We build floor-care appliances for a large manufacturer that sells them under its own brand. It wants a battery robot vacuum and mop for flats with hard floors and some rugs: one machine that sweeps, sucks and scrubs dried spots in a single pass, finds its own way in the dark and stays off stairs. Prices are renegotiated downward every year, so the machine must start cheap, and bought items should have more than one possible source.

Users empty, fill and wash it at home, without tools. It must stand firmly when full, also with its mopping cloths taken off. It returns to the manufacturer's existing dock, which charges at 20 V and carries a 38 kHz infrared beacon. The dock's suction mouth is 36 mm wide, on the centreline, 24 to 48 mm above the floor. Its two charging pins stand 60 mm apart, 35 mm above the floor.

| Need | Target or limit |
|---|---|
| Yearly volume | 200,000 |
| Gap between furniture legs in which it turns round; soft bristles may touch | 380 mm |
| Height | 110 mm at most |
| Mass, empty | 4.3 kg at most |
| Supply and rated power | 14.76 V, 90 W |
| Run time at rated power, new battery | 40 min at least |
| Suction, closed inlet | 9 kPa at least |
| Dust / water held | 200 ml / 230 ml at least |
| Travel speed | 0.25 m/s at least |
| Door threshold | 20 mm |
| Safety | IEC 60335-2-2 |
| Factory cost with battery | EUR 95 at most |

The designer's answer:

**What the flat asks of the machine**

Full of water and dust, the robot weighs about 4.1 kg, or 40 N. The hardest moment is the threshold, when the two driven wheels may carry all of it. The least stable one is standing with full containers at the rear and the mop discs off.

**Turning between chair legs**

1. *Round body, wheels on its middle line.* A D-shaped body 341 mm wide cleans corners better, but its front corners lie 241 mm from the turning centre and sweep 482 mm. The round one needs little more than its own width. A side brush at the front right, with 82 mm of reach, serves the corners instead.
2. *A laser scanner in a turret.* A camera would keep the top flat but needs light. The turret brings the height to 98 mm, which the limit allows.

**Dust, water and air in one disc**

3. *Dust bin in the middle, water tank round it in a U, mop drives below.* The blower is 56 mm across. Behind the bin only some 42 mm remain to the rear wall, so it stands beside the bin's front and blows out through the left vents. Air runs from roller hood through bellows, bin, filter and a duct under the shelf.
4. *Battery in front.* Eight 18650 cells give 14.76 × 4.8 = 71 Wh. The 0.4 kg pack, 88.5 mm ahead of the axle, gives 0.35 N m against about 0.28 N m from the water.
5. *A steel bar in the nose.* The battery bay already reaches the caster's well, so the pack cannot move forward. The 145 g bar, 117.7 mm ahead of the axle, adds 1.35 N at the caster. I estimate 1.4 N there in the worst case, so the bar makes nearly all of it.

**Scrubbing without lifting**

6. *Two spinning pads.* A dragged cloth is cheaper but only wipes. Two 132 mm pads at 134 mm centres leave a 2 mm stripe. A spring of about 2.5 N and the disc's own weight press each with some 3 N. At a friction of 0.8 and a mean radius of 46 mm that takes 0.11 N m; the worm gearmotor gives 0.12, too close for a guessed friction, which has to be measured.
7. *No lifting gear.* The cost aim decides this. The pads float 3 mm down and 4 mm up. A carpet sensor lets the robot keep off rugs while the discs are on; they come off their magnets by hand.

**Getting over the threshold**

8. *Wheels of 68 mm on sprung arms.* On a 20 mm edge the lever is √(34² − 14²) = 31 mm, so each wheel needs 20 N × 0.031 = 0.62 N m. The drive is limited to 0.7. On the flat, pads and rolling resist with about 7 N, or 0.12 N m a wheel, against 0.2 rated.
9. *Brushed motors and three spur stages, 57.8 to 1.* Two stages would need 99 teeth after a pinion of 13. That gear is 60 mm across and leaves under 4 mm below it for its case and the floor. The last stage has module 0.7: 46.5 N / (6.2 × 0.7 × 0.33) = 32 MPa at 0.7 N m, which acetal (yield about 65 MPa) and moist PA6 (about 45) bear for short peaks. At 85 rpm the robot runs 0.30 m/s; the motor then turns at 4,900 of its 6,000 rpm.
10. *A 4 mm stainless axle in two bronze bushes.* Its thinnest loaded section is the 3.6 mm wheel seat, 6 mm from the tyre's middle: 20 N × 6 mm bends it with 26 MPa and the peak of 0.7 N m twists it with 76, together 135 MPa; 304 yields at about 205. In the middle of the near bush, 8.8 mm from the tyre's middle, the full section bends with 28 MPa.
11. *A weak arm spring.* It presses the tyre down with about 7 N, less than the robot lays on it, so the robot sits on its upper stops and the pads stay loaded. Over a hollow the arm drops 56.7 × sin 27° = 26 mm and trips a switch.
12. *Bevel, ramp and skids.* The bumper's wall is bevelled at its foot, the strip under it has a 21° ramp, and two skids beside the caster lift the nose.

**Sweeping, sensing and touching**

13. *One floating roller, 160 mm long.* It runs at 1,100 rpm through 8.46 to 1. The motor's 8 mN m gives 0.068 N m before losses, for the 0.055 needed. A 6700 ball bearing carries the driven end and a 683 the free end. The first cluster gear is the same piece as in the wheel drives, so one mould serves three places.
14. *Scanner on a 6804 bearing.* A round belt gives 6 to 1: 0.6 mN m becomes 3.6 for the 3 needed. Power and data cross without contact, so there is no slip ring to wear.
15. *Side brush with rubber arms.* An arm folds at 2 N on 42 mm, or 0.084 N m, within the gearmotor's 0.1 peak.
16. *A bumper over the front half.* It slides 4 mm and swings 0.8°. Two switches tell left from right. Six drop sensors look down along the front and the sides.

**How the pieces are made**

- Chassis, shelf, bottom cover and top shell: PC-ABS V0, moulded, because they enclose battery and board. Other housings: ABS. Most drawn walls lean 0.6°; faces on which mould halves shut lean about 3.5°.
- Gears: acetal and PA6, moulded. Arm plates, caster wheel and keepers: acetal, since they slide.
- Windows: PC. Tyres and brush arms: TPU, moulded over their hubs. Roller sleeve: NBR, cured on an aluminium tube.
- Axles, caster stem and pin: headed from stainless wire. Charging contacts: stamped brass. Scanner pulley: turned brass. Counterweight: sawn flat bar.
- Gaskets and exhaust linings: die-cut foam.
- Bought: motors, blower, pump, valve, battery, filter, sensors, switches, bearings, belt, hoses, magnets and screws, mostly in common sizes.

**Leads and hoses**

One board lies over the battery, with a plug for each device. Leads pass above the modules at the front and under the shelf at the rear, with slack at arms, roller and bumper. The scanner's leads have a 250 mm loop, so the top can stand beside the robot while plugged in. One hose and one lead cross the emptying channel in a closed trough.

**Order of assembly**

1. Build wheel, roller, scanner, bumper, bin, tank and top modules aside.
2. Fit sensors, contacts, switches, caster and counterweight to the chassis.
3. Fit the roller module and its guard, then wheel modules, covers and springs.
4. Screw down brush and mop drives, pump and line laser; lay two hoses and the rear leads, fit the shelf, then the tank's hose and the blower.
5. Fit bumper, strip and springs, then the board, and plug in the leads.
6. Insert the bin, plug in the scanner and close the top with six screws from below.
7. Add battery, bottom cover, side brush, tank and mop discs.

**Service**

Bin, filter, tank, roller, caster wheel and mop discs come out by hand. The battery cover has six screws. The side brush still has one, which must become a snap fit, since users wash it without tools.

**Check against the brief**

- Volume: moulding, heading and stamping suit 200,000 a year.
- Second sources: common sizes have them; for the rest, such as blower, mop drives and the scanner's head and link, they must be found.
- Dark: the laser brings its own light; finding the way is to be tested.
- Scrubbing: to be tried on dried spots; soft fringes that overlap must close the 2 mm stripe between the pads, since their separate drives don't keep step and shaped pads could not interlock.
- Turning gap: met, 365 of 380 mm, set by the pads, which reach 182 mm from the centre.
- Height: met, 98 of 110 mm. Mass: met by the budget, 3.8 of 4.3 kg before the nose gets its added weight.
- Supply and power: met, 14.76 V × 6.1 A = 90 W.
- Run time: not shown. 71 Wh / 90 W = 47 min is nominal; 40 min takes 85% of that energy, and what the pack yields at 6.1 A has to be measured.
- Suction: blower rated 10 kPa; to be tested at the inlet.
- Dust: not shown. Of about 230 ml only some 140 lie below the inlet riser's lip, over which dirt can fall back; it must be raised or get a flap. Water: met, about 260 ml for 230.
- Speed: met, 0.30 m/s for 0.25.
- Threshold: not met yet. Torque suffices for the lift at the present weight, but once the caster stands on the edge, the pads' rear rests on the floor and only the arm springs press the tyres down, with about 7 N each. The bumper's bevel begins at 20.8 mm, so it clears the edge by only 0.8 mm, which must be tried. A smooth tyre would need a friction of 31/14 = 2.2 to climb a sharp edge, more than rubber gives. Coarser lugs that hook over the edge and stronger arm springs, still below the empty robot's load on each tyre, have to be worked out and tried.
- Standing firm when full: not met yet; 1.4 N is little. A press of 1.4 × 124 / 168 = 1.0 N on the rear edge already lifts the caster. The nose needs more weight, but less than the limit of 4.3 kg allows: full, such a robot weighs 4.6 kg, or 45 N, and the threshold would take 22.5 N × 0.031 = 0.70 N m a wheel, all that the drive gives. How much, and where it fits, has to be worked out and tried.
- Dock: the mouth, contacts, 20 V charger and 38 kHz receivers match; docking is to be tested.
- Stairs: to be tested ahead and at the sides; not met at the stern, where no drop sensor looks down. Backing over an edge, 4 kg could fall on someone, so two drop sensors must be added there; their room beside the emptying channel has to be worked out. The model below still lacks these sensors, the added weight, the new lugs and springs, the bin's higher riser or flap, the pads' fringes and the side brush's snap fit, and all of them hold up its release. IEC 60335-2-2: to be tested.
- Cost: not costed; a priced parts list must be set against EUR 95 before release. Brushed motors, the shared gear, plain bushes and mops without lifting gear serve it.

Still open: the pads stand about 14 mm outside the rear wall, where no bumper feels contact, so a way to sense it must be worked out; wet pads cannot cross a rug, so the buyer must say whether taking them off by hand will do; and the scanner's torque reserve is small, so its drag has to be measured.

design.py (build123d, millimetres) builds the pieces and their assembly, and ends with product, the parts list, where each made piece names the folder of its shop programs. Its other words: bodies: what moves as one, the first standing still; joins: how the copies of a body hold; joints: a tree, each at 0 in the pose drawn; stops: copies that meet at the end of a range; couples: gears, screws, belts and cables; followers: pushed along until they touch; rolls: how it runs on the floor; springs: their two ends; cables: drawn only; order: each copy with the way it comes from, and how far; show: about six seconds of the product at work; along: threaded on before the wire is fixed; bends: pressed aside as the other moves; limbs: a latch, tab or flap that bends as part of its piece; yearly: how many are made in a year; spec: the ratings, loads, sizes and flows of such a product; drives: what moves each axis. Part 1 of 5:

FILE: design.py
"""Round robot vacuum with one roller, one side brush and two spinning mops. The nose points to -y, the robot's left is +x."""
import math

from build123d import *


# Mouldings and screws
WALL, SHELL, PLATE, DRAFT = 2, 2.5, 3, 0.6  # small mouldings, the skin, floor and deck
SLOPE = math.tan(math.radians(DRAFT))
SHUT_OFF = 3.5  # the lean of faces along which the mould's halves shut on each other
COVE, SMALL_COVE = 1.2, 0.8  # inside corners: half the wall
GATE_RELIEF = 0.4  # more room where a gate's vestige passes
BOSS_D, PILOT_D, CLEAR_D, SINK_D = 6.4, 2.3, 3.2, 5.6  # for thread-forming screws of 2.9
SMALL_BOSS_D, SMALL_PILOT_D, SMALL_CLEAR_D = 5, 1.8, 2.4  # for those of 2.2
PRESS, LIGHT_PRESS, GLUE_GAP = 0.05, 0.03, 0.1  # on the diameter
HOOK_T, HOOK_W, SMALL_HOOK_W, BARB, RELEASE = 1.6, 10.5, 5.5, 0.6, 0.6  # widths at the root

# Skin; bearings are degrees from the nose toward the left
SKIN_R, SKIN_Z, RIM_Z, LEAN = 169, 20, 82, 3
REAR_SETBACK, REAR_START, BUMPER_END = 1, 5, -3
TRIM_Z, TRIM_H, TRIM_T, TRIM_END = 21.5, 7, 1.6, -5.5
TOP_R, TOP_Z, SEAM_Y, SEAM_GAP, LID_BEVEL = 157, 80, 36, 1.2, 8
WINDOW_W, WINDOW_Z0, WINDOW_Z1, WINDOW_R = 108, 30, 72, 13
FIELD_W, FIELD_Z, FIELD_Y = 26, 55.5, -169.3  # raised field over the line laser
PORTHOLE_AT, PORTHOLE_L, PORTHOLE_H, PORTHOLE_Z = 66, 67, 20, 51
PANE_GAP, PANE_LAP, PANE_FLANGE = 0.25, 2.5, 1.2
VENT_D, VENT_Y, VENT_Z, VENT_PITCH, VENT_RISE, VENT_COLUMNS, VENT_ROWS = 2.4, 22, 35, 6.4, 4, 9, 9
TURRET_Y, CAP_D, CAP_TOP, CAP_EAVE, CAP_HOLE_D, POST_W = -35, 72, 98, 90.5, 76, 5.5
BUTTON_X, BUTTON_Y, BUTTON_D, BUTTON_FOOT = 17, -99, 17, 70.8
TANK_HALF, TANK_TOP = 137, 73

# Chassis
BELLY_Z, BELLY_R, BELLY_REAR, PAN_Z, PAN_R, PAN_REAR_R = 12, 143, 28, 21, 162, 165
FLOOR = PAN_Z + PLATE
SHELF_Z, DECK_Z, DECK_R = 48, 73, 158
SHELF_TOP, DECK_TOP, SHELF_PILOT_Z = SHELF_Z + WALL, DECK_Z + PLATE, SHELF_Z - 11
TOWER_TOP, TOWER_D, TOWER_BORE = 64, 11, 7.5
BAY_HALF, BAY_Y, BAY_W, BAY_TOP = 68.2, -88.5, 39, 50.5
PACK_L, PACK_W, PACK_BLADES, BLADE_PITCH = 135, 37.5, (52, BAY_Y), 2.5  # eight 18650 cells
BOARD_Z, BOARD_T, BOARD_HALF, BOARD_Y0, BOARD_Y1, BOARD_CORNER = 57, 1.6, 76, -132, -77, 10
BOARD_TOP, BOARD_WING, BOARD_HOLE_D, BOARD_PIN_D = BOARD_Z + BOARD_T, (26, -67), 2.7, 2.5  # the wing carries the charger
CLIFF_R, CLIFF_L, CLIFF_W, CLIFF_H, CLIFF_BEARINGS = 154.5, 14, 6, 12, (12, -12, 36.5, -36.5, 102, -102)
CARPET_AT, CARPET_D = (88, -92), 12
LASER_Y, LASER_Z, LASER_EAR = -146, 36, 18
PORT_HALF, STERN_Y, STERN_HALF = 18, 160, 42
ROOF_Y0, ROOF_Y1, ROOF_DEPTH, ROOF_T, HOSE_Y, LINK_Y = 137, 155, 5.6, 1.5, 144.5, 148  # the hose and a lead cross the emptying channel in a closed trough
RECEIVER_X, RECEIVER_Y, RECEIVER_Z, RECEIVER_W, RECEIVER_H, RECEIVER_L = 49, 155.5, 44.4, 9, 7, 6  # two infrared eyes look astern at the dock's beacon
CONTACT_X, CONTACT_W, CONTACT_T, CONTACT_Z, CONTACT_H, CONTACT_REACH = 30, 12, 0.5, 41, 13, 7
SPEAKER_AT, SPEAKER_R, SPEAKER_Z, SPEAKER_D, SPEAKER_RIM = -102, 160, 52, 28, 1.5  # behind the right vents

# Counterweight: it keeps the nose down when the tank is full and the mop discs are off
WEIGHT_L, WEIGHT_W, WEIGHT_H, WEIGHT_Y, WEIGHT_Z, WEIGHT_SCREW_X, WEIGHT_HOLE_D = 90, 13, 16, -117.7, 32.5, 33, 3.4

# One plug for each device. JST PH sockets along the board's edges: x and y of the mouth, its bearing, ways. JST ZH sockets, plugged from above: their middle, turn, ways
SOCKET_PITCH, SOCKET_DEPTH, SOCKET_H, PLUG_OUT, SMALL_PITCH, SMALL_PLUG_H, SMALL_ROW = 2, 7.6, 4.8, 2, 1.5, 5.6, 3.5
SOCKETS = {"left mop": (31, BOARD_WING[1], 180, 2), "dock": (39, BOARD_WING[1], 180, 2), "blower": (66, BOARD_WING[1], 180, 6), "roller": (-42, BOARD_Y1, 180, 2),
           "right mop": (-50, BOARD_Y1, 180, 2), "pump": (-58, BOARD_Y1, 180, 3), "speaker": (-66, BOARD_Y1, 180, 2)}
SMALL_SOCKETS = {"scanner": (-31.5, BOARD_Y1 - SMALL_ROW, 0, 5), "line laser": (10, BOARD_Y0 + SMALL_ROW, 0, 4), "carpet": (66.5, -115.25, 90, 4), "side brush": (-66.5, -116, 90, 2),
                 "left receiver": (50, BOARD_WING[1] - SMALL_ROW, 0, 3), "right receiver": (SMALL_ROW - BOARD_HALF, -82, 90, 3)}
for hand, side in (("left", 1), ("right", -1)):
    SOCKETS[f"{hand} wheel"] = (side * BOARD_HALF, -93, side * 90, 5)
    SMALL_SOCKETS |= {f"{hand} {name}": (side * (BOARD_HALF - SMALL_ROW), y, 90, ways) for name, y, ways in (("wheel switch", -103, 2), ("wall", -110, 3), ("rear drop", -117.5, 3))}
    SMALL_SOCKETS |= {f"{hand} {name}": (side * x, BOARD_Y0 + SMALL_ROW, 0, ways) for name, x, ways in (("corner drop", 61.5, 3), ("bumper", 54.5, 2), ("nose drop", 30, 3))}

# Bumper suspension
BUMPER_TRAVEL, BUMPER_YAW, EAR_R, EAR_BEARINGS, PEG_D = 4, 0.8, 156, (23, -23, 54, -54, 83, -83), 6  # it slides back, and a hit on a flank swings it about the two front pegs
REBATE, KEY_W, TRIM_LEDGE = 0.8, 6, 0.8
FRAME_Z, FRAME_R, FRAME_BOSS_TOP, STRIP_Z, STRIP_R0, STRIP_R1 = FLOOR + 0.3, 163.3, 33, PAN_Z - 0.3 - WALL, 159, 164
STRIP_RAMP = [(STRIP_R0 + 1, STRIP_Z), (STRIP_R1 + 0.2, SKIN_Z + 0.3)]  # a step passes under it
FOOT_R, FOOT_BEVEL, FOOT_RISE = SKIN_R + TRIM_LEDGE, 1.8, 0.8  # the bevel under the bumper's wall leads a step of 20 mm onto that ramp
RETURN_X, RETURN_Z, RETURN_Y0, RETURN_Y1, RETURN_D = 77, 31, -142, -122, 6
SWITCH_L, SWITCH_T, SWITCH_FOOT, SWITCH_HEAD, SWITCH_FREE, SWITCH_STROKE, SWITCH_PITCH, SWITCH_OFFSET = 13.3, 5.3, 1.5, 5, 7.2, 2.1, 6.5, 1.5
SWITCH_PRESSED, BUMP_SWITCH_Z = 1.5, 27  # it trips at 0.8; the bumper holds its two pressed, and 0.7 of its travel lets one go
BUMP_SWITCH_X, BUMP_SWITCH_Y, FINGER_X, FINGER_T = 58, -132, 68, 3
SIDE_SENSOR_AT, SIDE_SENSOR_R = 73, 162.9

# Gears; their pins and teeth are greased for life with a PAO grease with PTFE
MODULE, PINION_Z, WHEEL_Z, SHIFT, BACKLASH = 0.6, 13, 50, 0.3, 0.1
LAST_MODULE, LAST_PINION_Z, AXLE_GEAR_Z, LAST_SHIFT = 0.7, 11, 43, 0.4  # the wheel's last stage, on the same centres; 32 MPa in its teeth at 0.7 N m
ROLLER_PINION_Z, ROLLER_GEAR_Z, ROLLER_FACE = 20, 44, 3.5
FACES, GEAR_GAP, END_PLAY, CASE_T, GEAR_PIN_D = (6.2, 3.3, 2.4), 0.4, 0.15, 1.8, 2  # from the axle to the motor; two end plays are less than a gap
CLUSTER_PINION_L, CLUSTER_GATE_R = FACES[1] + GEAR_GAP + 0.2, 4
STAGE = MODULE * (PINION_Z + WHEEL_Z) / 2
TIERS = [CASE_T + (k + 1) * GEAR_GAP + sum(FACES[:k]) for k in range(3)]  # where each gear plane begins, from the plate's motor face
ROLLER_TIER = TIERS[0] + CLUSTER_PINION_L

# Wheel modules
TRACK, TYRE_D, TYRE_W, RIM_D, LUGS, AXLE_D, AXLE_L = 230, 68, 16, 58, 20, 4, 30.5
WHEEL_SEAT_D, WHEEL_SEAT_L = 3.6, 11.5  # with its knurl the seat still passes the bush
AXLE_Z, ARM_L, ARM_X, ARM_DEPTH, ARM_DROP = TYRE_D / 2, 3 * STAGE, 124, 17, 27
NOSE_R, CASE_R, SLEEVE_D, SLEEVE_L, TRUNNION_D, BUSH_D, BUSH_L = 13.2, 18.2, 28, 22, 6, 8, 4
BUSH_END, AXLE_END = ARM_DEPTH - 0.6, ARM_DEPTH - 1
ARM_SCREWS = [(9, 17.5), (9, -17.5), (ARM_L + 13.5, 15.5), (ARM_L + 13.5, -15.5)]
STOP_R, STOP_ANGLE, STOP_D = 24, 40, 5
WELL_X0, WELL_X1, WELL_Y0, WELL_Y1, COVER_TOP, COVER_LOW, COVER_STEP = 105, 142, -72.3, 37, 72.5, 58, 127
COVER_EARS, COVER_EAR_ROOTS = [(123, -78), (147.8, -2), (124, 42.8)], (0, 90, 180)  # and the bearing of each from its root
PULL_X, PULL_Z, PULL_Y0, PULL_Y1, PULL_D, EYE_D, EYE_REACH = ARM_X + ARM_DEPTH - 1.5, 65, -ARM_L, 7, 7, 2, 2.8
WHEEL_MOTOR_PITCH, ROLLER_MOTOR_PITCH, MOTOR_SEAT, MOTOR_SINK = 17, 16, 0.2, 0.3  # 370 can: M3; 385 can: M2.5; each screw enters one diameter

# Caster
CASTER_Y, CASTER_TRAIL, CASTER_D, CASTER_W, CASTER_WELL_D, CASTER_ROOF = -131, 7, 22, 14, 39, 26
CASTER_THRUST, CASTER_TOP, CASTER_PIN_D, CASTER_JOURNAL_D = 31, 50, 4, 3  # the stem runs in two bushes between these heights
CLIP_GROOVE, CLIP_D, CLIP_T = 3.2, 7, 0.6  # DIN 6799
SKID_X, SKID_T, SKID_START, SKID_Y, SKID_Z = 21.8, 3.2, -153, -134, 4

# Roller module
ROLLER_Y, ROLLER_D, ROLLER_L, TUBE_D, TUBE_BORE, SLEEVE_OD, VANE_TWIST = -17, 40, 160, 18, 16, 26, 60
ROLLER_Z = ROLLER_D / 2
HOOD_R, HOOD_HALF, HOOD_SEAM, HOOD_FOOT, HOOD_FLANGE = 21.5, 83.5, 21, 6, 26.5
DORMER_HALF, DORMER_TOP, MOUTH_HALF, LATCH_X = 31, 50, 15, 40
BAR_Z, BAR_HALF, BAR_Y, BAR_SLANT = 8, 76, ROLLER_Y - 18.5, 5  # the guard's front bar: coarse dirt passes under it
FLOAT_Y, FLOAT_X, FLOAT_PIN_D, FLOAT_STOP_Y, FLOAT_STOP_D, FLOAT_RANGE = -62, 60, 6.2, -49, 4.4, (-2.5, 4.5)
KEEPER_Z = HOOD_SEAM + FLOAT_STOP_D / 2 + (FLOAT_STOP_Y - FLOAT_Y) * math.sin(math.radians(FLOAT_RANGE[1]))
KEEPER_X, KEEPER_YS = 71, (-61.5, -49.5)
DRIVE_X, DRIVE_RISE, DRIVE_DEPTH = -86, 35, 12.5
SQUARE, SQUARE_L, SQUARE_PLAY, SQUARE_TAPER = 7, 9, 0.4, 4  # the roller's drive; the taper lets it be tilted out of the hood
DRIVE_BEARING_BORE, DRIVE_BEARING_D, DRIVE_BEARING_W = 10, 15, 4  # 6700
DRIVE_MID, DRIVE_END = MODULE * (PINION_Z + ROLLER_GEAR_Z) / 2, MODULE * (PINION_Z + ROLLER_GEAR_Z + ROLLER_PINION_Z + WHEEL_Z) / 2
DRIVE_BOSSES = (-27.5, 34)  # along y from the roller
END_CAP_D, STRIP_NECK = 11, 0.7
STRIP_FOOT = [(SLEEVE_OD / 2 - 0.8, -STRIP_NECK), (SLEEVE_OD / 2 - 2.5, -1.2), (SLEEVE_OD / 2 - 2.5, 1.2), (SLEEVE_OD / 2 - 0.8, STRIP_NECK)]  # of a bristle strip, in section

# Side brush
BRUSH_AT, BRUSH_R, BRUSH_ARM_R, BRUSH_HUB_D, BRUSH_HEADING = (-97, -100), 82, 42, 25, 242
BRUSH_EAR, BRUSH_EAR_ANGLE, UNIT_EAR_Z = 21, -44, 32

# Mops and water
MOP_X, MOP_Y, PAD_D, PAD_T, PAD_HOLE_D, DISC_D, MOP_FLOAT = 67, 95, 132, 5, 34, 126, (-3, 4)
TAPE_T, TAPE_BORE, TAPE_D = 0.6, 80, 122  # hook and loop rings
MOP_TURNS, MOP_EARS = (-12, 180), [(28, -12), (2, 22)]
STUB_AF, STUB_TOP, CARRIER_D, CARRIER_TOP, STEM_AF, STEM_TOP, MOP_SPRING_TOP = 9, 13, 14.5, 18, 6.5, 40, 30
NOZZLE_Y, NOZZLE_D, NOZZLE_Z, HOSE_D, HOSE_BORE = MOP_Y + 30, 4, 29, 3, 2
BARB_D, BARB_RIDGE, BARB_BORE, BARB_L = HOSE_BORE + 0.08, 2.4, 1.3, 5
PUMP_AT, PUMP_EAR, PUMP_L, PUMP_PORT = (-78, 55), 13, 42, 4
TANK_FRONT, TANK_NOTCH_HALF, TANK_NOTCH_Y, TANK_Z, TANK_WALL = 61.2, 50.4, 126.6, SHELF_TOP + 1.3, 1.4
TANK_GATE = (10, TANK_NOTCH_Y + 10)
GRIP_HALF, GRIP_Y, GRIP_FLOOR, GRIP_LIP, TANK_LEDGE = 16, 150, 55.5, 60, 1.1  # two fingers hook behind the lip
VALVE_X, VALVE_Z, VALVE_D, SOCKET_Y = -126, 57.5, 7, 52
FILLER_AT, FILLER_D, DETENT_X, DETENT_Y, DETENT_L, DETENT_RUN = (-72, 112), 14, 78, 128, 22, 1.7
PLUG_TAB_L, PLUG_TAB_W = 20, 8

# Air path
BIN_HALF, BIN_Y0, BIN_Y1, BIN_SEAM, BIN_RIM, BIN_TOP, BIN_WALL, BIN_GAP = 46, 42, 122, 64, 74, 75, 1.9, 1.5
BIN_Y = (BIN_Y0 + BIN_Y1) / 2
INLET_HALF, INLET_Z0, INLET_Z1, BELLOWS_T = 23, 31.7, 46.7, 1.4
FOLDS, FOLD_DEPTH, FOLD_START, FOLD_END = 4, 4, 6.5, 29.5  # of the bellows: 50 N mm a degree of float, against the hood's 150 N mm
OUTLET_Y, OUTLET_W, GASKET_Z, GASKET_H, GASKET_BAND, GASKET_T = 59.5, 20, 37.7, 20, 3.5, 2
FILTER_X, FILTER_T, FILTER_L, FILTER_H, FILTER_SEAL_T, FILTER_SEAL_BAND = 35.5, 13, 75, 47.5, 3, 4  # its deep frame leaves a plenum of 8 behind the pleats
DUCT_X0, DUCT_X1, DUCT_Y0, DUCT_Y1, DUCT_SEAL_END = 49.3, 89, 14, 70, 38
FOAM_T, FOAM_BAND, FOAM_ROOM = 1.5, 2, 1  # thin foam seals, squeezed by a third
BLOWER_AT, BLOWER_D, BLOWER_H, BLOWER_EYE_D, BLOWER_EARS, BLOWER_EAR_Z = (73.5, 24), 56, 21.5, 22, [(-24, -21), (21, -24)], 58
EXHAUST_Y0, EXHAUST_Y1, EXHAUST_END, LINING_L, LINING_T = 43, 58, 127, 16, 2

# Scanner
CORE_D, CORE_TOP, LENS_Z, LENS_D, LENS_XS = 60, 93, 85, 8, (0, -18)
BASE_Z, BASE_R, BELT_Z, BELT_D, BELT_SPAN, BELT_BEARING, PULLEY_D, ROTOR_PULLEY_D = 61, 36, 67.5, 1.5, 50, -80, 10, 60
PLATTER_Z, CAP_BOSS_R, CAP_BOSS_BEARINGS, CAP_BOSS_Z, CORE_SCREW_X = 71.5, 43, (-28, 92, 212), 66, 22

# Lid hinges
HINGE_X, HINGE_W, HINGE_Y, HINGE_Z, HINGE_PIN_D, NECK_R0, NECK_R1, LID_OPEN = 135, 14, 26, 75, 4, 11.5, 15.5, 105
HINGE_TAB, PANEL_BOSS_Z, PANEL_SLOT = 28, 70, 1.2
CATCH_AT, CATCH_D, CATCH_T, LIFT_HALF = (0, 140), 8, 1.5, 25  # two magnets hold the lid, and with it the bin, when the robot is turned over

SIDES = (1, -1)
UP, DOWN, LEFT, RIGHT, AHEAD, ASTERN = (0, 0, 1), (0, 0, -1), (1, 0, 0), (-1, 0, 0), (0, -1, 0), (0, 1, 0)


def both(*points):
    """Each point and its mirror image on the right."""
    return [(side * x, y) for x, y in points for side in SIDES]


def bearing(radius, angle, centre=(0, 0)):
    return centre[0] + radius * math.sin(math.radians(angle)), centre[1] - radius * math.cos(math.radians(angle))


def turned(point, angle, centre=(0, 0)):
    c, s = math.cos(math.radians(angle)), math.sin(math.radians(angle))
    return centre[0] + point[0] * c - point[1] * s, centre[1] + point[0] * s + point[1] * c


def skin(z, inset=0):
    """Radius of the leaning side wall at a height."""
    return SKIN_R - inset - (z - SKIN_Z) * math.tan(math.radians(LEAN))


TURRET = (0, TURRET_Y)
TOWERS = both((46, -140), (83, -76), (143.5, 62))
BOARD_SCREWS, BOARD_PINS = both((33, -104), (58, -96)), both((25, -107))
BOTTOM_SCREWS = both((44, -115.5), (44, -61.5), (15, -61.5))
SHELF_SCREWS, DUCT_SCREW = both((103, 68), (29, 132)), (56.5, 21)
PANEL_SCREWS = [(0, -146), *both((112, -95), *[(HINGE_X + k * (HINGE_W / 2 + 6), SEAM_Y - 3.7) for k in SIDES])]  # two flank each hinge's stop
BUTTONS = both((BUTTON_X, BUTTON_Y))
BUMPER_EARS = [bearing(EAR_R, a) for a in EAR_BEARINGS]
CAP_BOSSES = [bearing(CAP_BOSS_R, a) for a in CAP_BOSS_BEARINGS]
SCAN_MOTOR = bearing(BELT_SPAN, BELT_BEARING)
MOPS = both((MOP_X, MOP_Y))
MOP_SCREWS = [turned(ear, turn, mop) for mop, turn in zip(MOPS, MOP_TURNS) for ear in MOP_EARS]
BRUSH_SCREWS = [turned((k * BRUSH_EAR, 0), BRUSH_EAR_ANGLE, BRUSH_AT) for k in SIDES]
PUMP_SCREWS = [(PUMP_AT[0], PUMP_AT[1] + k * PUMP_EAR) for k in SIDES]
BLOWER_SCREWS = [turned(ear, 0, BLOWER_AT) for ear in BLOWER_EARS]
KEEPER_SCREWS = both(*[(KEEPER_X, y) for y in KEEPER_YS])
WEIGHT_SCREWS = both((WEIGHT_SCREW_X, WEIGHT_Y))
STOP_UP, STOP_DOWN = (turned((STOP_R, 0), a, (-ARM_L, AXLE_Z)) for a in (STOP_ANGLE, STOP_ANGLE - ARM_DROP))  # y and z of the arm's stop peg
DROP_SWITCH = (147.8, STOP_DOWN[0] + SWITCH_OFFSET, STOP_DOWN[1] - STOP_D / 2 - SWITCH_FREE + SWITCH_PRESSED)
BUMP_SWITCHES, BUMPER_PIVOT = both((BUMP_SWITCH_X, BUMP_SWITCH_Y)), (0, BUMPER_EARS[0][1])
SWITCH_SCREWS = [(x + k * SWITCH_PITCH / 2, y) for x, y in BUMP_SWITCHES for k in SIDES]
DRIVE_EARS = [turned((y, ROLLER_Z - HOOD_SEAM), DRIVE_RISE) for y in DRIVE_BOSSES]  # in the gear plate's frame
DRIVE_TIE, ROLLER_MOTOR_HOLES = (DRIVE_END + 4, -17.5), [(DRIVE_END, k * ROLLER_MOTOR_PITCH / 2) for k in SIDES]


# ---------------------------------------------------------------- sketches and features that the pieces share

def rect(x0, x1, y0, y1, radius=0):
    with BuildSketch() as outline:
        with Locations(((x0 + x1) / 2, (y0 + y1) / 2)):
            if radius:
                RectangleRounded(abs(x1 - x0), abs(y1 - y0), radius)
            else:
                Rectangle(abs(x1 - x0), abs(y1 - y0))
    return outline.sketch


def discs(diameter, *centres):
    with BuildSketch() as outline:
        with Locations(*(centres or [(0, 0)])):
            Circle(diameter / 2)
    return outline.sketch


def polygon(*corners, radius=0):
    """A third number on a corner is a radius of its own."""
    points = [tuple(corner)[:2] for corner in corners]
    area = sum(a[0] * b[1] - b[0] * a[1] for a, b in zip(points, points[1:] + points[:1]))
    with BuildSketch() as outline:
        Polygon(*(points if area > 0 else points[::-1]), align=None)
        if radius:
            fillet(outline.vertices(), radius)
        for x, y, own in (corner for corner in corners if len(corner) == 3):
            fillet(outline.vertices().sort_by_distance((x, y, 0))[0], own)
    return outline.sketch


def hexagon(across):
    with BuildSketch() as outline:
        RegularPolygon(across / 2, 6, major_radius=False)
    return outline.sketch


def lobes(*links):
    """Pairs of circles (x, y, radius), each pair joined by its tangents."""
    with BuildSketch() as outline:
        for a, b in links:
            heading = math.degrees(math.atan2(b[1] - a[1], b[0] - a[0]))
            spread = math.degrees(math.acos((a[2] - b[2]) / math.dist(a[:2], b[:2])))
            a0, a1, b1, b0 = (turned((c[2], 0), heading + k * spread, c) for c, k in ((a, 1), (a, -1), (b, -1), (b, 1)))
            with BuildLine():
                ThreePointArc(a0, turned((-a[2], 0), heading, a), a1)
                Line(a1, b1)
                ThreePointArc(b1, turned((b[2], 0), heading, b), b0)
                Line(b0, a0)
            make_face()
    return outline.sketch


def prism(outline, z0, z1, draft=DRAFT):
    """The outline at z0, drawn up or down to z1 and narrowing on the way."""
    solids = []
    for face in outline.faces():
        face, way = face if face.normal_at().Z > 0 else -face, Vector(0, 0, abs(z1 - z0))
        solid = Solid.extrude_taper(face, way, draft) if draft else Solid.extrude(face, way)
        solids.append(Pos(0, 0, z0) * (solid if z1 > z0 else solid.mirror(Plane.XY)))
    return solids[0] if len(solids) == 1 else Compound(solids)


def pad(outline, z0, z1, draft=DRAFT):
    add(prism(outline, z0, z1, draft))


def pocket(outline, z0, z1, draft=DRAFT):
    add(prism(outline, z0, z1, draft), mode=Mode.SUBTRACT)


def rounded_at(solid, z, radius):
    """A solid with the edges of one level rounded; cut from a piece, it leaves round inside corners."""
    return solid.fillet(radius, solid.edges().filter_by_position(Axis.Z, z - 0.01, z + 0.01))


def corners_of(part, inside=True, longer_than=0):
    """The edges at which two faces meet in a sharp inside corner, or in an outside one."""
    normals = {}
    for face in part.faces():
        for edge in face.edges().filter_by(lambda edge: edge.length > longer_than):
            normals.setdefault(edge, []).append(face.normal_at(edge @ 0.5))
    return ShapeList(edge for edge, (a, *b) in normals.items() if b and a.get_angle(b[0]) > 30 and part.is_inside(edge @ 0.5 + (a - b[0]).normalized() * 0.1) == inside)


def upright(edges, taller_than):
    return edges.filter_by(lambda edge: edge.bounding_box().size.Z > taller_than)


def cove(outline, z0, z1, floor, radius=COVE):
    """The foot of a wall that is drawn from z0 to z1, with the fillet that joins it to a floor."""
    way, size = math.copysign(1, z1 - z0), outline.bounding_box()
    wall = prism(outline, z0, floor + way * (radius + 0.5)) & prism(rect(-200, 200, -200, 200), floor, z1, 0)
    slab = prism(rect(size.min.X - 5, size.max.X + 5, size.min.Y - 5, size.max.Y + 5), floor, floor - way, 0)
    joined = (slab + wall).solid()
    foot = joined.faces().filter_by_position(Axis.Z, floor - 0.01, floor + 0.01)[0].inner_wires()[0]
    return joined.fillet(radius, foot.edges()) - slab


def along_x(outline, x0, x1):
    """An outline in y and z, drawn straight along x."""
    return Plane.YZ * prism(outline, min(x0, x1), max(x0, x1), 0)


def along_y(outline, y0, y1):
    """An outline in x and z, drawn straight along y."""
    return Plane.XZ * prism(outline, -max(y0, y1), -min(y0, y1), 0)


def spun(*section):
    """A section in radius and height, revolved about z; the seam lies at the rear."""
    with BuildPart() as ring:
        revolve(Plane.YZ * polygon(*section), Axis.Z)
    return ring.part


def ring(bore, outside, z0, z1):
    return spun((bore / 2, z0), (outside / 2, z0), (outside / 2, z1), (bore / 2, z1))


def drum(inset, z0=SKIN_Z - 5, z1=RIM_Z + 5):
    """All that lies within the leaning side wall, less an inset."""
    return spun((0, z0), (skin(z0, inset), z0), (skin(z1, inset), z1), (0, z1))


def bosses(centres, root, tip, floor=None, outside=BOSS_D, pilot=PILOT_D):
    """Screw bosses with a lead-in, cored down to the floor."""
    way = math.copysign(1, tip - root)
    floor = root + way if floor is None else floor
    pad(discs(outside + 2 * SLOPE * abs(tip - root), *centres), root, tip)
    with Locations(*centres):
        add(spun((0, tip), (pilot / 2 + 0.35, tip), (pilot / 2 + 0.03, tip - way * 0.6), (pilot / 2 + 0.03 - SLOPE * abs(tip - floor), floor), (0, floor)), mode=Mode.SUBTRACT)


def seat(diameter, z0, land, z1):
    """A bore that grips over a short land from z0, and opens with draft toward its mouth at z1."""
    r, way = diameter / 2, math.copysign(1, z1 - z0)
    add(spun((0, z0), (r, z0), (r, z0 + way * land), (r + 2 * SLOPE * (abs(z1 - z0) - land), z1 - way * 0.3), (r + 0.35, z1), (0, z1)), mode=Mode.SUBTRACT)


def countersinks(centres, face, far):
    with Locations(*centres):
        depth = math.copysign((SINK_D - CLEAR_D) / 2, far - face)
        add(spun((0, face), (SINK_D / 2, face), (CLEAR_D / 2, face + depth), (CLEAR_D / 2, far), (0, far)), mode=Mode.SUBTRACT)


def hook(reach, width=HOOK_W, ramp=0):
    """A latch arm that rises from z = 0 with its barb toward -y; it catches at z = reach. With a ramp under the barb, a pull undoes it."""
    lean, tip = reach * SLOPE, -BARB - 0.2
    with BuildPart() as arm:
        add(along_x(polygon((lean, 0), (lean + HOOK_T, 0), (HOOK_T - 0.05, reach + 3), (0.5, reach + 3), (tip, reach + 0.6 + 0.7 * ramp), (tip, reach + ramp), (0, reach)), -width, width))
        add(prism(rect(-width / 2, width / 2, -5, 5), 0, reach + 3, SHUT_OFF), mode=Mode.INTERSECT)
    return arm.part


def hook_relief(reach, width=HOOK_W):
    """The window under a barb, through which the mould forms it."""
    return prism(rect(-width / 2 - 0.05, width / 2 + 0.05, -2.6, 5), 0, reach, SHUT_OFF) & prism(rect(-width, width, -5, reach * SLOPE), 0, reach)


def spring_seat(floor, axis):
    """A wall at y = 0 with a nose toward +y that centres a coil spring."""
    with BuildPart() as wall:
        pad(polygon((-5, -3.2), (-3.4, -3.2), (-3.4, -2), (3.4, -2), (3.4, -3.2), (5, -3.2), (5, 0.08), (-5, 0.08)), floor, axis + 4)
        add(along_x(polygon((-1, axis - 2), (3, axis - 2), (3, axis + 1), (-1, axis + 2.3)), -2, 2) & prism(rect(-1, 1, -1.5, 3), axis - 2, axis + 3, 2))
    return wall.part


def gear(teeth, shift, gap_first=False, module=MODULE):
    """Involute spur teeth of 20 degrees; a tooth, or a gap, points along +x."""
    pitch, angle = module * teeth / 2, math.radians(20)
    base, tip, root = pitch * math.cos(angle), pitch + module * (1 + shift), pitch - module * (1.25 - shift)
    involute = lambda a: math.tan(a) - a
    half = lambda r: math.degrees((math.pi / 2 + 2 * shift * math.tan(angle)) / teeth - BACKLASH / 4 / pitch + involute(angle) - involute(math.acos(min(base / r, 1))))
    start = max(base, root)
    edges = []
    for k in range(teeth):
        middle = (k + 0.5 * gap_first) * 360 / teeth
        at = lambda r, side, turn=0: turned((r, 0), middle + turn + side * half(r))
        for side in SIDES:
            edges.append(Edge.make_three_point_arc(at(start, side), at((start + tip) / 2, side), at(tip, side)))
            if root < base:
                edges.append(Edge.make_line(at(root, side), at(base, side)))
        edges += [Edge.make_line(at(tip, -1), at(tip, 1)), Edge.make_line(at(root, 1), at(root, -1, 360 / teeth))]
    return Face(Wire(edges))


# ---------------------------------------------------------------- bumper

def window_cutter(grow=0):
    with BuildSketch() as outline:
        add(rect(-WINDOW_W / 2 - grow, WINDOW_W / 2 + grow, WINDOW_Z0 - grow, WINDOW_Z1 + grow))
        low, high = outline.vertices().group_by(Axis.Y)
        fillet(high, WINDOW_R + grow)
        fillet(outline.vertices().group_by(Axis.Y)[0], 2.5 + grow)
    return along_y(outline.sketch, -SKIN_R - 45, -140)


def porthole_cutter(grow=0, side=1):
    """A side window's oblong outline, as it is seen along x: its round ends are foreshortened."""
    radius, r = skin(PORTHOLE_Z), PORTHOLE_H / 2
    ends = [PORTHOLE_AT + k * math.degrees((PORTHOLE_L / 2 - r) / radius) for k in SIDES]
    ys = [bearing(radius, end)[1] for end in ends]
    with BuildSketch() as outline:
        add(rect(*ys, PORTHOLE_Z - r - grow, PORTHOLE_Z + r + grow))
        for y, end in zip(ys, ends):
            with Locations((y, PORTHOLE_Z)):
                Ellipse((r + grow) * math.sin(math.radians(end)), r + grow)
    return along_x(outline.sketch, side * 120, side * (SKIN_R + 45))


def ahead_of(y):
    """All that lies ahead of a drafted end face."""
    return prism(rect(-200, 200, -200, y), SKIN_Z - 5, RIM_Z + 5)


def frame_rebate():
    """The frame is welded up against this step in the bumper's wall; a key at the nose clocks it."""
    top = FRAME_Z + SHELL
    return drum(SHELL - REBATE, SKIN_Z - 1, top) - prism(rect(-KEY_W / 2, KEY_W / 2, -200, -skin(top, SHELL + 0.4)), top + 1, SKIN_Z - 2)


def make_bumper():
    with BuildPart() as bumper:
        add(spun((skin(SKIN_Z, SHELL), SKIN_Z), (skin(SKIN_Z), SKIN_Z), (skin(RIM_Z), RIM_Z), (skin(RIM_Z, SHELL), RIM_Z),
                 (TOP_R + 5, RIM_Z - 4), (TOP_R + 5, DECK_TOP + 1.2), (skin(DECK_TOP + 0.4, SHELL), DECK_TOP + 0.4)))
        fillet(bumper.edges().filter_by(GeomType.CIRCLE).group_by(Axis.Z)[-1], 1.1)
        add(frame_rebate(), mode=Mode.SUBTRACT)
        add(drum(-TRIM_LEDGE, SKIN_Z, TRIM_Z + 3) - drum(1) - (drum(-5, TRIM_Z, RIM_Z) & ahead_of(TRIM_END + 0.2)))  # the trim stands on this ledge, between its raised ends
        add(spun((FOOT_R - FOOT_BEVEL, SKIN_Z), (FOOT_R + FOOT_BEVEL, SKIN_Z), (FOOT_R + FOOT_BEVEL, SKIN_Z + 2 * FOOT_RISE)), mode=Mode.SUBTRACT)
        add(ahead_of(BUMPER_END), mode=Mode.INTERSECT)
        add(window_cutter(), mode=Mode.SUBTRACT)
        for side in SIDES:
            add(porthole_cutter(0, side), mode=Mode.SUBTRACT)
    return bumper.part


def pane(cutter):
    """A pane that lies flush in the wall, with a flange behind it for the weld."""
    with BuildPart() as glass:
        add((drum(0) - drum(SHELL)) & cutter(-PANE_GAP))
        add((drum(SHELL) - drum(SHELL + PANE_FLANGE)) & cutter(PANE_LAP))
    return glass.part


def make_front_window():
    with BuildPart() as field:
        add(along_y(rect(-FIELD_W / 2, FIELD_W / 2, WINDOW_Z0 + 1, FIELD_Z, 3), FIELD_Y, -skin(WINDOW_Z1)))
        fillet(field.faces().sort_by(Axis.Y)[0].edges(), 0.8)
    with BuildPart() as window:
        add(pane(window_cutter))
        add(field.part)
        add(Plane.XZ * prism(rect(-FIELD_W / 2 + WALL, FIELD_W / 2 - WALL, WINDOW_Z0 + 1 + WALL, FIELD_Z - WALL, 1.5), 160, -FIELD_Y - WALL, 2), mode=Mode.SUBTRACT)
    return window.part


def make_left_window():
    y = bearing(SIDE_SENSOR_R, SIDE_SENSOR_AT)[1]
    with BuildPart() as window:
        add(pane(porthole_cutter))
        # a flat seat for the infrared sensor
        add(along_x(rect(y - 7, y + 7, PORTHOLE_Z - 5, PORTHOLE_Z + 5, 1), 140, 170) & drum(SHELL + 0.5) & Rot(0, 0, SIDE_SENSOR_AT) * along_y(rect(-20, 20, 0, RIM_Z), -SKIN_R, -SIDE_SENSOR_R))
    return window.part


def make_right_window():
    with BuildPart() as window:
        add(make_left_window().mirror(Plane.YZ))
    return window.part


def make_trim():
    top = TRIM_Z + TRIM_H
    with BuildPart() as trim:
        add(spun((skin(TRIM_Z), TRIM_Z), (skin(TRIM_Z, -TRIM_T), TRIM_Z), (skin(top, -TRIM_T), top), (skin(top), top)))
        fillet(trim.edges().filter_by(GeomType.CIRCLE).group_by(Axis.Z)[-1].sort_by(SortBy.RADIUS)[-1], 0.8)
        add(along_x(polygon((-200, SKIN_Z - 5), (TRIM_END, SKIN_Z - 5), (TRIM_END - 0.3, top + 0.2), (-200, top + 0.2), radius=3), -200, 200), mode=Mode.INTERSECT)  # its ends are rounded off
    return trim.part


def ears(inner, outer, width, bearings=EAR_BEARINGS):
    """The tabs that reach in from the bumper's rings to its screws."""
    return lobes(*[((*bearing(inner, a), width / 2), (*bearing(outer, a), width / 2 + 0.5)) for a in bearings])


def peg_windows():
    """The front pegs run in slots; the others have the room that the swing needs, and the last two stop it."""
    swing, (_, pivot) = math.radians(BUMPER_YAW), BUMPER_PIVOT
    with BuildSketch() as windows:
        for k, (x, y) in enumerate(BUMPER_EARS):
            side, r, aside = math.copysign(1, x), PEG_D / 2, max(0.3, (y - pivot) * swing)
            ahead = (abs(x) - BUMPER_EARS[0][0]) * swing
            inward, outward = ((0, 0), (0.3, 0.3), (0, 10))[k // 2]
            add(rect(x - side * (r + aside + inward), x + side * (r + aside + outward), y - r - ahead - 0.3 * (k > 1), y + r + BUMPER_TRAVEL, r - 0.3))
    return windows.sketch


def make_bumper_frame():
    top = FRAME_Z + SHELL
    with BuildPart() as frame:
        add(spun((FRAME_R, FRAME_Z), (SKIN_R, FRAME_Z), (SKIN_R, top), (FRAME_R + 0.1, top)))
        pad(ears(EAR_R, FRAME_R, 9, EAR_BEARINGS[:2]) + ears(EAR_R + 2, FRAME_R, 13, EAR_BEARINGS[2:4]) + ears(EAR_R, FRAME_R, 9, EAR_BEARINGS[4:]), FRAME_Z, top, 0)
        pad((discs(2 * FRAME_R + 1) - discs(2 * FRAME_R - 9)) & rect(-200, 200, bearing(EAR_R, 72)[1], BUMPER_EARS[4][1]), FRAME_Z, top, 0)  # the ends ride on the pan
        pad(ears(EAR_R + 2, SKIN_R, 2.6), FRAME_Z + 1, FRAME_BOSS_TOP - 0.5)  # gussets from the bosses to the bumper's wall
        for side in SIDES:
            pad(rect(side * (RETURN_X - 6), side * (RETURN_X + 6), RETURN_Y0 - 7, RETURN_Y0 + 0.05), FRAME_Z, top, 0)
            x0, x1, y = side * (FINGER_X - FINGER_T / 2), side * (FINGER_X + FINGER_T / 2), BUMP_SWITCH_Y + SWITCH_FREE - SWITCH_PRESSED - 0.05
            tip = side * (BUMP_SWITCH_X - 4)  # from the front boss a finger reaches round the switch and holds its plunger in
            root, front, rear = side * BUMPER_EARS[0][0], BUMPER_PIVOT[1] - FINGER_T / 2, BUMPER_PIVOT[1] + FINGER_T / 2
            pad(polygon((root, rear), (root, front), (x1, front), (x1, y + FINGER_T), (tip, y + FINGER_T), (tip, y), (x0, y), (x0, rear)), FRAME_Z, BUMP_SWITCH_Z + SWITCH_T)
        with Locations(*both((RETURN_X, RETURN_Y0))):
            add(spring_seat(FRAME_Z + 1, RETURN_Z))
        add(drum(SHELL) + frame_rebate(), mode=Mode.INTERSECT)
        add(ahead_of(BUMPER_END - 1), mode=Mode.INTERSECT)
        bosses(BUMPER_EARS, FRAME_Z + 1, FRAME_BOSS_TOP, FRAME_Z)
    return frame.part


def make_bumper_strip():
    top = STRIP_Z + WALL
    with BuildPart() as strip:
        pad(discs(2 * STRIP_R1) - discs(2 * STRIP_R0), STRIP_Z, top, 0)
        pad(ears(EAR_R, STRIP_R1 - 5.5, 9) + discs(5, (0, 0.5 - STRIP_R0)), STRIP_Z, top, 0)
        add(spun(*STRIP_RAMP, (STRIP_RAMP[1][0], STRIP_Z)), mode=Mode.SUBTRACT)
        add(ahead_of(BUMPER_END - 6), mode=Mode.INTERSECT)
        pad(discs(PEG_D, *BUMPER_EARS), top, FRAME_Z, 1)  # pegs that run in the chassis's slots
        pocket(discs(CLEAR_D + 0.2, *BUMPER_EARS), FRAME_Z, top, 1)
        countersinks(BUMPER_EARS, STRIP_Z, top)
    return strip.part


# ---------------------------------------------------------------- top

VENTS = [(VENT_Y + (column + row % 2 / 2) * VENT_PITCH, VENT_Z + row * VENT_RISE) for row in range(VENT_ROWS) for column in range(VENT_COLUMNS - row % 2)]
HINGE_SLOTS = [rect(x - HINGE_W / 2 - 0.5, x + HINGE_W / 2 + 0.5, HINGE_Y - 6.2, HINGE_Y + NECK_R1 + 1) for x in (HINGE_X, -HINGE_X)]


def vent_pins(side):
    return along_x(discs(VENT_D, *VENTS), side * 140, side * 175) - drum(REAR_SETBACK + SHELL + 0.5)


def tank_opening():
    """With a shallow channel under the deck, along which the tank's gate slides out."""
    (x, y), lintel = TANK_GATE, TANK_TOP + 0.3
    return prism(rect(-TANK_HALF - 1, TANK_HALF + 1, TANK_FRONT, 230), SKIN_Z - 1, lintel) + prism(rect(x - 4.5, x + 4.5, y - 5, 200), lintel, lintel + GATE_RELIEF, 45)


SKIRT_Z, FRAME_NOTCH_Z, LASER_NOTCH_Z, COVER_NOTCH_Z = FLOOR + 1, 37, 57, 59


def skirt_notches():
    """Room in the inner skirt for the bumper's frame, the line laser and the wheel covers."""
    notches = [(rect(-200, 200, -200, -8.5), FRAME_NOTCH_Z), (rect(-25.5, 25.5, -200, -140), LASER_NOTCH_Z), *[(rect(side * 125, side * 170, -83.5, -22.5), COVER_NOTCH_Z) for side in SIDES]]
    return [prism(outline, SKIRT_Z - 1, top, SHUT_OFF) for outline, top in notches]


def panel_seats(round_d, slot_w):
    """A round seat locates the panel's first boss; the others are slots that point at it, so that they clock the panel however it shrinks."""
    (x0, y0), *others = PANEL_SCREWS
    with BuildSketch() as seats:
        add(discs(round_d, (x0, y0)))
        for x, y in others:
            with Locations((x, y)):
                SlotCenterToCenter(PANEL_SLOT, slot_w, rotation=math.degrees(math.atan2(y - y0, x - x0)))
    return seats.sketch

def make_top_shell():
    back, lean = REAR_SETBACK, (DECK_TOP - SKIRT_Z) * SLOPE
    ahead = along_x(polygon((-200, SKIRT_Z), (REAR_START + WALL, SKIRT_Z), (REAR_START + WALL + lean, DECK_TOP + 2), (-200, DECK_TOP + 2)), -200, 200)
    with BuildPart() as shell:
        # the rear wall with its bevelled rim, and the tank's opening
        add(spun((skin(SKIN_Z, back + SHELL), SKIN_Z), (skin(SKIN_Z, back), SKIN_Z), (skin(RIM_Z, back), RIM_Z), (skin(RIM_Z, back + 2.3), RIM_Z), (TOP_R + 1.8, DECK_TOP),
                 (TOP_R - 1, DECK_TOP), (TOP_R - 1, DECK_Z), (DECK_R + 1.5, DECK_Z), (DECK_R + 3.3, DECK_TOP + 1.2, 0.6), (skin(DECK_TOP + 1.2, back + SHELL), DECK_TOP + 1.2, 0.6)))
        fillet(shell.edges().filter_by(GeomType.CIRCLE).group_by(Axis.Z)[-1], 1)
        # returns that close the gap behind the bumper
        add(spun((TOP_R, SKIRT_Z), (skin(SKIRT_Z, back + 1), SKIRT_Z), (skin(DECK_TOP + 2, back + 1), DECK_TOP + 2), (DECK_R + 2.5, DECK_TOP + 2), (TOP_R, DECK_Z + 1)) & ahead)
        add(prism(rect(-200, 200, REAR_START, 200), SKIN_Z, RIM_Z + 1), mode=Mode.INTERSECT)
        # the deck, and its skirt behind the bumper
        inner = DECK_R - SHELL
        add((spun((inner + lean, SKIRT_Z), (DECK_R + lean, SKIRT_Z), (DECK_R, DECK_TOP), (inner - 2, DECK_TOP), (inner - 2, DECK_Z), (inner, DECK_Z, COVE)) & ahead) - skirt_notches())
        pad(discs(2 * TOP_R - 1), DECK_Z, DECK_TOP, 0)
        add(tank_opening(), mode=Mode.SUBTRACT)
        fillet(upright(corners_of(shell.part, longer_than=40), 40), 0.5)  # the returns' corners
        halfway = (TOP_R + 1.8 + skin(RIM_Z, back + 2.3)) / 2, (DECK_TOP + RIM_Z) / 2
        add(spun((TOP_R, DECK_TOP - 1), (TOP_R, DECK_TOP), (TOP_R + 1.8, DECK_TOP, COVE), halfway, (TOP_R + 3.5, DECK_TOP + 0.5), (TOP_R + 2, DECK_TOP - 1))
            & prism(rect(-200, 200, REAR_START + WALL + 1, 200), DECK_Z, RIM_Z, 0))  # the foot of the rim is rounded
        bosses(TOWERS, DECK_Z + 1, TOWER_TOP, DECK_Z)
        pad(panel_seats(BOSS_D + 3.7, BOSS_D + 3.7), DECK_Z + 1, PANEL_BOSS_Z - WALL)
        for x, slot in zip((HINGE_X, -HINGE_X), HINGE_SLOTS):  # saddles for the lid's hinges
            pad(rect(x - HINGE_W / 2 - 5, x + HINGE_W / 2 + 5, HINGE_Y - 3.9, HINGE_Y + 3.9), DECK_Z + 1, HINGE_Z - 3.8)
            pocket(rect(x - HINGE_W / 2 - 3.5, x + HINGE_W / 2 + 3.5, HINGE_Y - HINGE_PIN_D / 2 - 0.15, HINGE_Y + HINGE_PIN_D / 2 + 0.15), DECK_TOP, HINGE_Z, 0)
            add(along_x(discs(HINGE_PIN_D + 0.3, (HINGE_Y, HINGE_Z)), x - HINGE_W / 2 - 3.5, x + HINGE_W / 2 + 3.5), mode=Mode.SUBTRACT)
            pocket(slot, DECK_TOP, HINGE_Z - 5)
            pocket(rect(x - HINGE_W / 2 - 0.45, x + HINGE_W / 2 + 0.45, HINGE_Y + NECK_R1, HINGE_Y + HINGE_TAB + 1), DECK_TOP, HINGE_Z - 0.7, 0)
        pocket(panel_seats(BOSS_D + 0.3, BOSS_D + 0.7), DECK_TOP, PANEL_BOSS_Z)
        pocket(discs(CATCH_D + GLUE_GAP, CATCH_AT), DECK_TOP, DECK_TOP - CATCH_T - 0.1, 0)
        pocket((discs(2 * TOP_R + 3) - discs(2 * TOP_R - 10)) & rect(-LIFT_HALF, LIFT_HALF, 0, 200), DECK_TOP + 1, DECK_TOP - 1.2, 0)  # under the lid's rear edge
        pocket(panel_seats(CLEAR_D, CLEAR_D + 0.2), PANEL_BOSS_Z, PANEL_BOSS_Z - WALL, 0)
        for outline in (
            rect(-BIN_HALF - 4.2, BIN_HALF + 4.2, BIN_Y0 - 1, BIN_Y1 + 1, 3),
            discs(CORE_D + 6, TURRET),
            discs(BOSS_D + 0.8, *[turned(p, 0, TURRET) for p in CAP_BOSSES]),
            discs(BUTTON_D + 1.6, *BUTTONS),
            discs(34, BLOWER_AT),
        ):
            pocket(outline, DECK_TOP, DECK_Z, 0)
        add([vent_pins(side) for side in SIDES], mode=Mode.SUBTRACT)
    return shell.part


def top_disc():
    """The round top that the front panel and the lid are cut from: a plate with a short skirt."""
    with BuildPart() as disc:
        add(spun((0, TOP_Z - SHELL), (TOP_R - 1.6, TOP_Z - SHELL), (TOP_R - 1.5, DECK_TOP), (TOP_R, DECK_TOP), (TOP_R - 0.1, TOP_Z), (0, TOP_Z)))
        fillet(disc.edges().filter_by(GeomType.CIRCLE).group_by(Axis.Z)[-1], 1.2)
    return disc.part


def make_front_panel():
    under = TOP_Z - SHELL
    with BuildPart() as panel:
        add(top_disc())
        pocket(rect(-200, 200, SEAM_Y, 200), DECK_TOP, TOP_Z, 0)
        bosses(PANEL_SCREWS, under + 0.5, PANEL_BOSS_Z, under + 0.6)
        for x, y0, y1 in ((60, -135, 0), (105, -80, 30)):  # ribs that stand on the deck
            for side in SIDES:
                pad(rect(side * x - 0.6, side * x + 0.6, y0, y1), under, DECK_TOP, 0)
        for x in (HINGE_X + k * (HINGE_W / 2 + 1.9) for k in SIDES):  # pads that keep the hinge pins down
            for side in SIDES:
                pad(rect(side * x - 1, side * x + 1, HINGE_Y - 2, HINGE_Y + 2), under, HINGE_Z + HINGE_PIN_D / 2 + 0.15, 0)
        pocket(discs(CAP_HOLE_D, TURRET), TOP_Z, under, 0)
        pocket(discs(BUTTON_D + 1, *BUTTONS), TOP_Z, under, 0)
    return panel.part


def make_lid():
    front, under = SEAM_Y + SEAM_GAP, TOP_Z - SHELL
    with BuildPart() as lid:
        add(top_disc())
        pocket(rect(-200, 200, -200, front), DECK_TOP, TOP_Z, 0)
        pocket(rect(-200, 200, -200, front + 1), DECK_TOP, under, 0)
        add(along_x(polygon((front, TOP_Z - 0.7), (front + LID_BEVEL, TOP_Z), (front, TOP_Z)), -200, 200), mode=Mode.SUBTRACT)
        for x, y1 in ((60, 138), (105, 110)):  # ribs that stand on the deck
            for side in SIDES:
                pad(rect(side * x - 0.6, side * x + 0.6, front + 14, y1), under, DECK_TOP, 0)
        for x in (HINGE_X + k * (HINGE_W / 2 + 0.75) for k in SIDES):  # ribs that locate the hinges for their weld
            for side in SIDES:
                pad(rect(side * x - 0.6, side * x + 0.6, front + 6, HINGE_Y + HINGE_TAB - 1), under, DECK_TOP + 0.2, 0)
        pad(discs(CATCH_D + 2.4, CATCH_AT) - discs(CATCH_D + GLUE_GAP, CATCH_AT), under, DECK_TOP + 0.2, 0)
        pocket(rect(-LIFT_HALF, LIFT_HALF, TOP_R - 6, TOP_R + 1), DECK_TOP, under, 0)  # a fingertip gets under the rear edge
    return lid.part


def make_lid_hinge():
    """A gooseneck in y and z, about its pin; it is moulded along the pin."""
    under = TOP_Z - SHELL - HINGE_Z
    opened = lambda *corners: [turned(corner, -LID_OPEN) for corner in corners]
    with BuildSketch() as neck:
        Circle(NECK_R1)
        Circle(NECK_R0, mode=Mode.SUBTRACT)
        add(polygon(*opened((0, -1.5), (25, -1.5)), (25, -25), (25, under), (0, under)), mode=Mode.INTERSECT)
        add(polygon(*opened((0, -1.5), (NECK_R0 + 2, -1.5), (NECK_R0 + 2, under), (5, under), (0, 2))))  # its edge meets the panel when the lid leans past upright
        Circle(under - 0.3)
        add(polygon((NECK_R0 + 1, -0.5), (NECK_R1 + 3, -0.5), (HINGE_TAB, under - 1.5), (HINGE_TAB, under), (NECK_R0 + 1, under)))
    with BuildPart() as hinge:
        for side in SIDES:
            pad(neck.sketch, 0, side * HINGE_W / 2, 1.2)
            pad(discs(HINGE_PIN_D), side * HINGE_W / 2, side * (HINGE_W / 2 + 3), 1)
        for side in SIDES:
            pocket(discs(1.8), side * (HINGE_W / 2 + 3), side * 1, 1)
    return hinge.part


def cap_windows():
    """The three openings between the cap's posts, with rounded corners; the mould's core rises through them."""
    with BuildPart() as wedge:
        for y in (CAP_D / 4 - 3, CAP_D / 2 + 2):
            half = y * math.tan(math.radians(60) - POST_W / CAP_D)
            with BuildSketch(Plane.XZ.offset(-y)):
                add(polygon((-half - 0.6, DECK_Z - 2), (half + 0.6, DECK_Z - 2), (half - 0.4, CAP_EAVE), (0.4 - half, CAP_EAVE), radius=4.5))
        loft(ruled=True)
    return [Rot(0, 0, 120 * k) * wedge.part & prism(discs(CAP_D + 0.8), DECK_Z - 2, CAP_TOP) for k in range(3)]


def make_turret_cap():
    r, flange = CAP_D / 2, TOP_Z - SHELL - 0.1
    with BuildPart() as cap:
        add(spun((0, CAP_TOP - WALL), (r - WALL - 0.8, CAP_TOP - WALL, SMALL_COVE), (r - WALL - 0.4, DECK_TOP), (CAP_BOSS_R + 4.5, DECK_TOP), (CAP_BOSS_R + 4.5, flange),
                 (CAP_HOLE_D / 2 - 0.4, flange, 0.4), (CAP_HOLE_D / 2 - 0.5, TOP_Z), (r, TOP_Z), (r - 0.35, CAP_TOP), (0, CAP_TOP)))
        fillet(cap.edges().filter_by(GeomType.CIRCLE).group_by(Axis.Z)[-1], 2.8)
        add(cap_windows(), mode=Mode.SUBTRACT)
        bosses(CAP_BOSSES, DECK_TOP + 0.5, CAP_BOSS_Z, DECK_TOP)
    return cap.part


def make_button():
    top, socket = TOP_Z + 0.2, BOARD_TOP + 5
    with BuildPart() as button:
        add(spun((0, top), (BUTTON_D / 2 - 0.1, top), (BUTTON_D / 2, BUTTON_FOOT + 1.4), (BUTTON_D / 2 + 1.6, BUTTON_FOOT + 1.4), (BUTTON_D / 2 + 1.6, BUTTON_FOOT),
                 (BUTTON_D / 2 - 1.4, BUTTON_FOOT), (BUTTON_D / 2 - 1.6, top - 1.8), (0, top - 1.8)))
        fillet(button.edges().filter_by(GeomType.CIRCLE).group_by(Axis.Z)[-1], 0.6)
        pad(discs(6.2), top - 1, socket)  # the stem and its socket for the switch's 3.5 mm button; the flange keeps it under the deck
        pocket(discs(3.5 - PRESS), socket, socket + 2, 0)
        pocket(discs(2.6), socket + 2, top - 1.8)
    return button.part


# ---------------------------------------------------------------- chassis

def ground(inset):
    """All that lies above the chassis's underside, less an inset: a flat pan with a belly under its front."""
    depth, top = PAN_Z - BELLY_Z, PAN_Z + inset
    with BuildPart() as above:
        add(spun((0, BELLY_Z + inset), (BELLY_R - depth - 0.4 * inset, BELLY_Z + inset), (BELLY_R - 0.4 * inset, top), (0, top)))
        step = polygon((0, 0), (0, BELLY_Z + inset), (BELLY_REAR - 3 - 0.75 * inset, BELLY_Z + inset, COVE + PLATE - inset), (BELLY_REAR - 0.75 * inset, top, COVE + inset), (200, top), (200, 0))
        add(along_x(step, -200, 200), mode=Mode.SUBTRACT)
        with Locations(BRUSH_AT):
            add(spun((0, BELLY_Z + inset), (22 + 0.7 * inset, BELLY_Z + inset), (18 + 0.7 * inset, top, COVE + inset), (0, top)), mode=Mode.SUBTRACT)
        pad(rect(-190, 190, -190, 190), top, CAP_TOP, 0)
    return above.part


def well_outline(side, grow=0):
    x0, x1, y0, y1 = WELL_X0 - grow, WELL_X1 + grow, WELL_Y0 - grow, WELL_Y1 + grow
    return polygon(*[(side * x, y) for x, y in ((x0, y0), (COVER_STEP + 1, y0), (x1, y0 + 2.2 + 0.1 * grow), (x1, y1), (x0, y1))], radius=1.2 + grow)


def saddles(side):
    """The two bearings of a wheel arm, half in the chassis and half in the cover."""
    pivot = (-ARM_L, AXLE_Z)
    return [along_x(discs(SLEEVE_D + 0.4, pivot), side * (WELL_X0 - 4), side * (WELL_X0 + 1)), along_x(discs(TRUNNION_D + 0.3, pivot), side * (WELL_X1 - 1), side * (WELL_X1 + 5))]


def bin_room():
    return rounded_at(prism(rect(-BIN_HALF - BIN_GAP, BIN_HALF + BIN_GAP, BIN_Y0 - BIN_GAP, BIN_Y1 + BIN_GAP, 4), DECK_Z, FLOOR), FLOOR, SMALL_COVE)


def chassis_hollows():
    """What opens downward: the battery bay, the caster's well, the towers of the deep screws and the cores of the shelf's tall bosses."""
    bay, well = rect(-BAY_HALF, BAY_HALF, BAY_Y - BAY_W / 2, BAY_Y + BAY_W / 2, 1.5), discs(CASTER_WELL_D, (0, CASTER_Y))
    return [*[rounded_at(prism(outline, BELLY_Z, roof), roof, WALL / 2) for outline, roof in ((bay, BAY_TOP), (well, CASTER_ROOF))],
            *prism(discs(TOWER_BORE, *TOWERS), BELLY_Z, TOWER_TOP - WALL).solids(), *prism(discs(3.6, *SHELF_SCREWS, DUCT_SCREW), BELLY_Z, SHELF_PILOT_Z - WALL).solids()]


def seat_reliefs():
    """The way under a spring seat's nose, by which the mould forms it."""
    return prism(rect(-2, 2, -4, 4), PAN_Z, RETURN_Z - 2, SHUT_OFF) & prism(rect(-3, 3, 0, 5), PAN_Z, RETURN_Z, 0)


RETURN_SEATS = [Pos(x, y) * Rot(0, 0, 180) for x, y in both((RETURN_X, RETURN_Y1))]
CLIFFS = [Pos(*bearing(CLIFF_R, a), PAN_Z) * Rot(0, 0, a) for a in CLIFF_BEARINGS]
# place and reach of the hooks that hold the drop sensors and the wheel switches
CHASSIS_HOOKS = [(cliff * Pos(side * (CLIFF_L / 2 + 0.9), 0) * Rot(0, 0, -side * 90), CLIFF_H + 0.05) for cliff in CLIFFS for side in SIDES]
CHASSIS_HOOKS += [(Pos(side * (DROP_SWITCH[0] + SWITCH_T / 2 + 0.1), DROP_SWITCH[1], PAN_Z) * Rot(0, 0, -side * 90), DROP_SWITCH[2] + SWITCH_HEAD + 0.05 - PAN_Z) for side in SIDES]


def skids(z0, z1):
    """A layer of the two runners beside the caster, which lift the nose onto a step of 20 mm."""
    top = PAN_Z + 0.5
    side_view = polygon((SKID_START, top), (SKID_START, PAN_Z), (SKID_Y, SKID_Z), (SKID_Y + 8, SKID_Z), (SKID_Y + 17, BELLY_Z), (SKID_Y + 17, top))
    plan = rect(SKID_X - SKID_T / 2, SKID_X + SKID_T / 2, -200, 0) + rect(-SKID_X - SKID_T / 2, SKID_T / 2 - SKID_X, -200, 0)
    return along_x(side_view & rect(-200, 0, z0, z1), -50, 50) & prism(plan, top, 0)


def speaker_cradle():
    """Two grooved posts that the speaker's rim slides into."""
    r, lip, top = SPEAKER_D / 2, SPEAKER_D / 2 - 2, SPEAKER_Z + 3
    with BuildPart() as posts:
        for side in SIDES:
            pad(rect(side * (lip - 0.25), side * (r + 2), -SPEAKER_R - 1.8, -SPEAKER_R + SPEAKER_RIM + 1.8), PAN_Z + 0.5, top)
        pocket(rect(-r - 0.15, r + 0.15, -SPEAKER_R - 0.1, -SPEAKER_R + SPEAKER_RIM + 0.1), top, SPEAKER_Z - math.sqrt(r**2 - lip**2))
    return Rot(0, 0, SPEAKER_AT) * posts.part
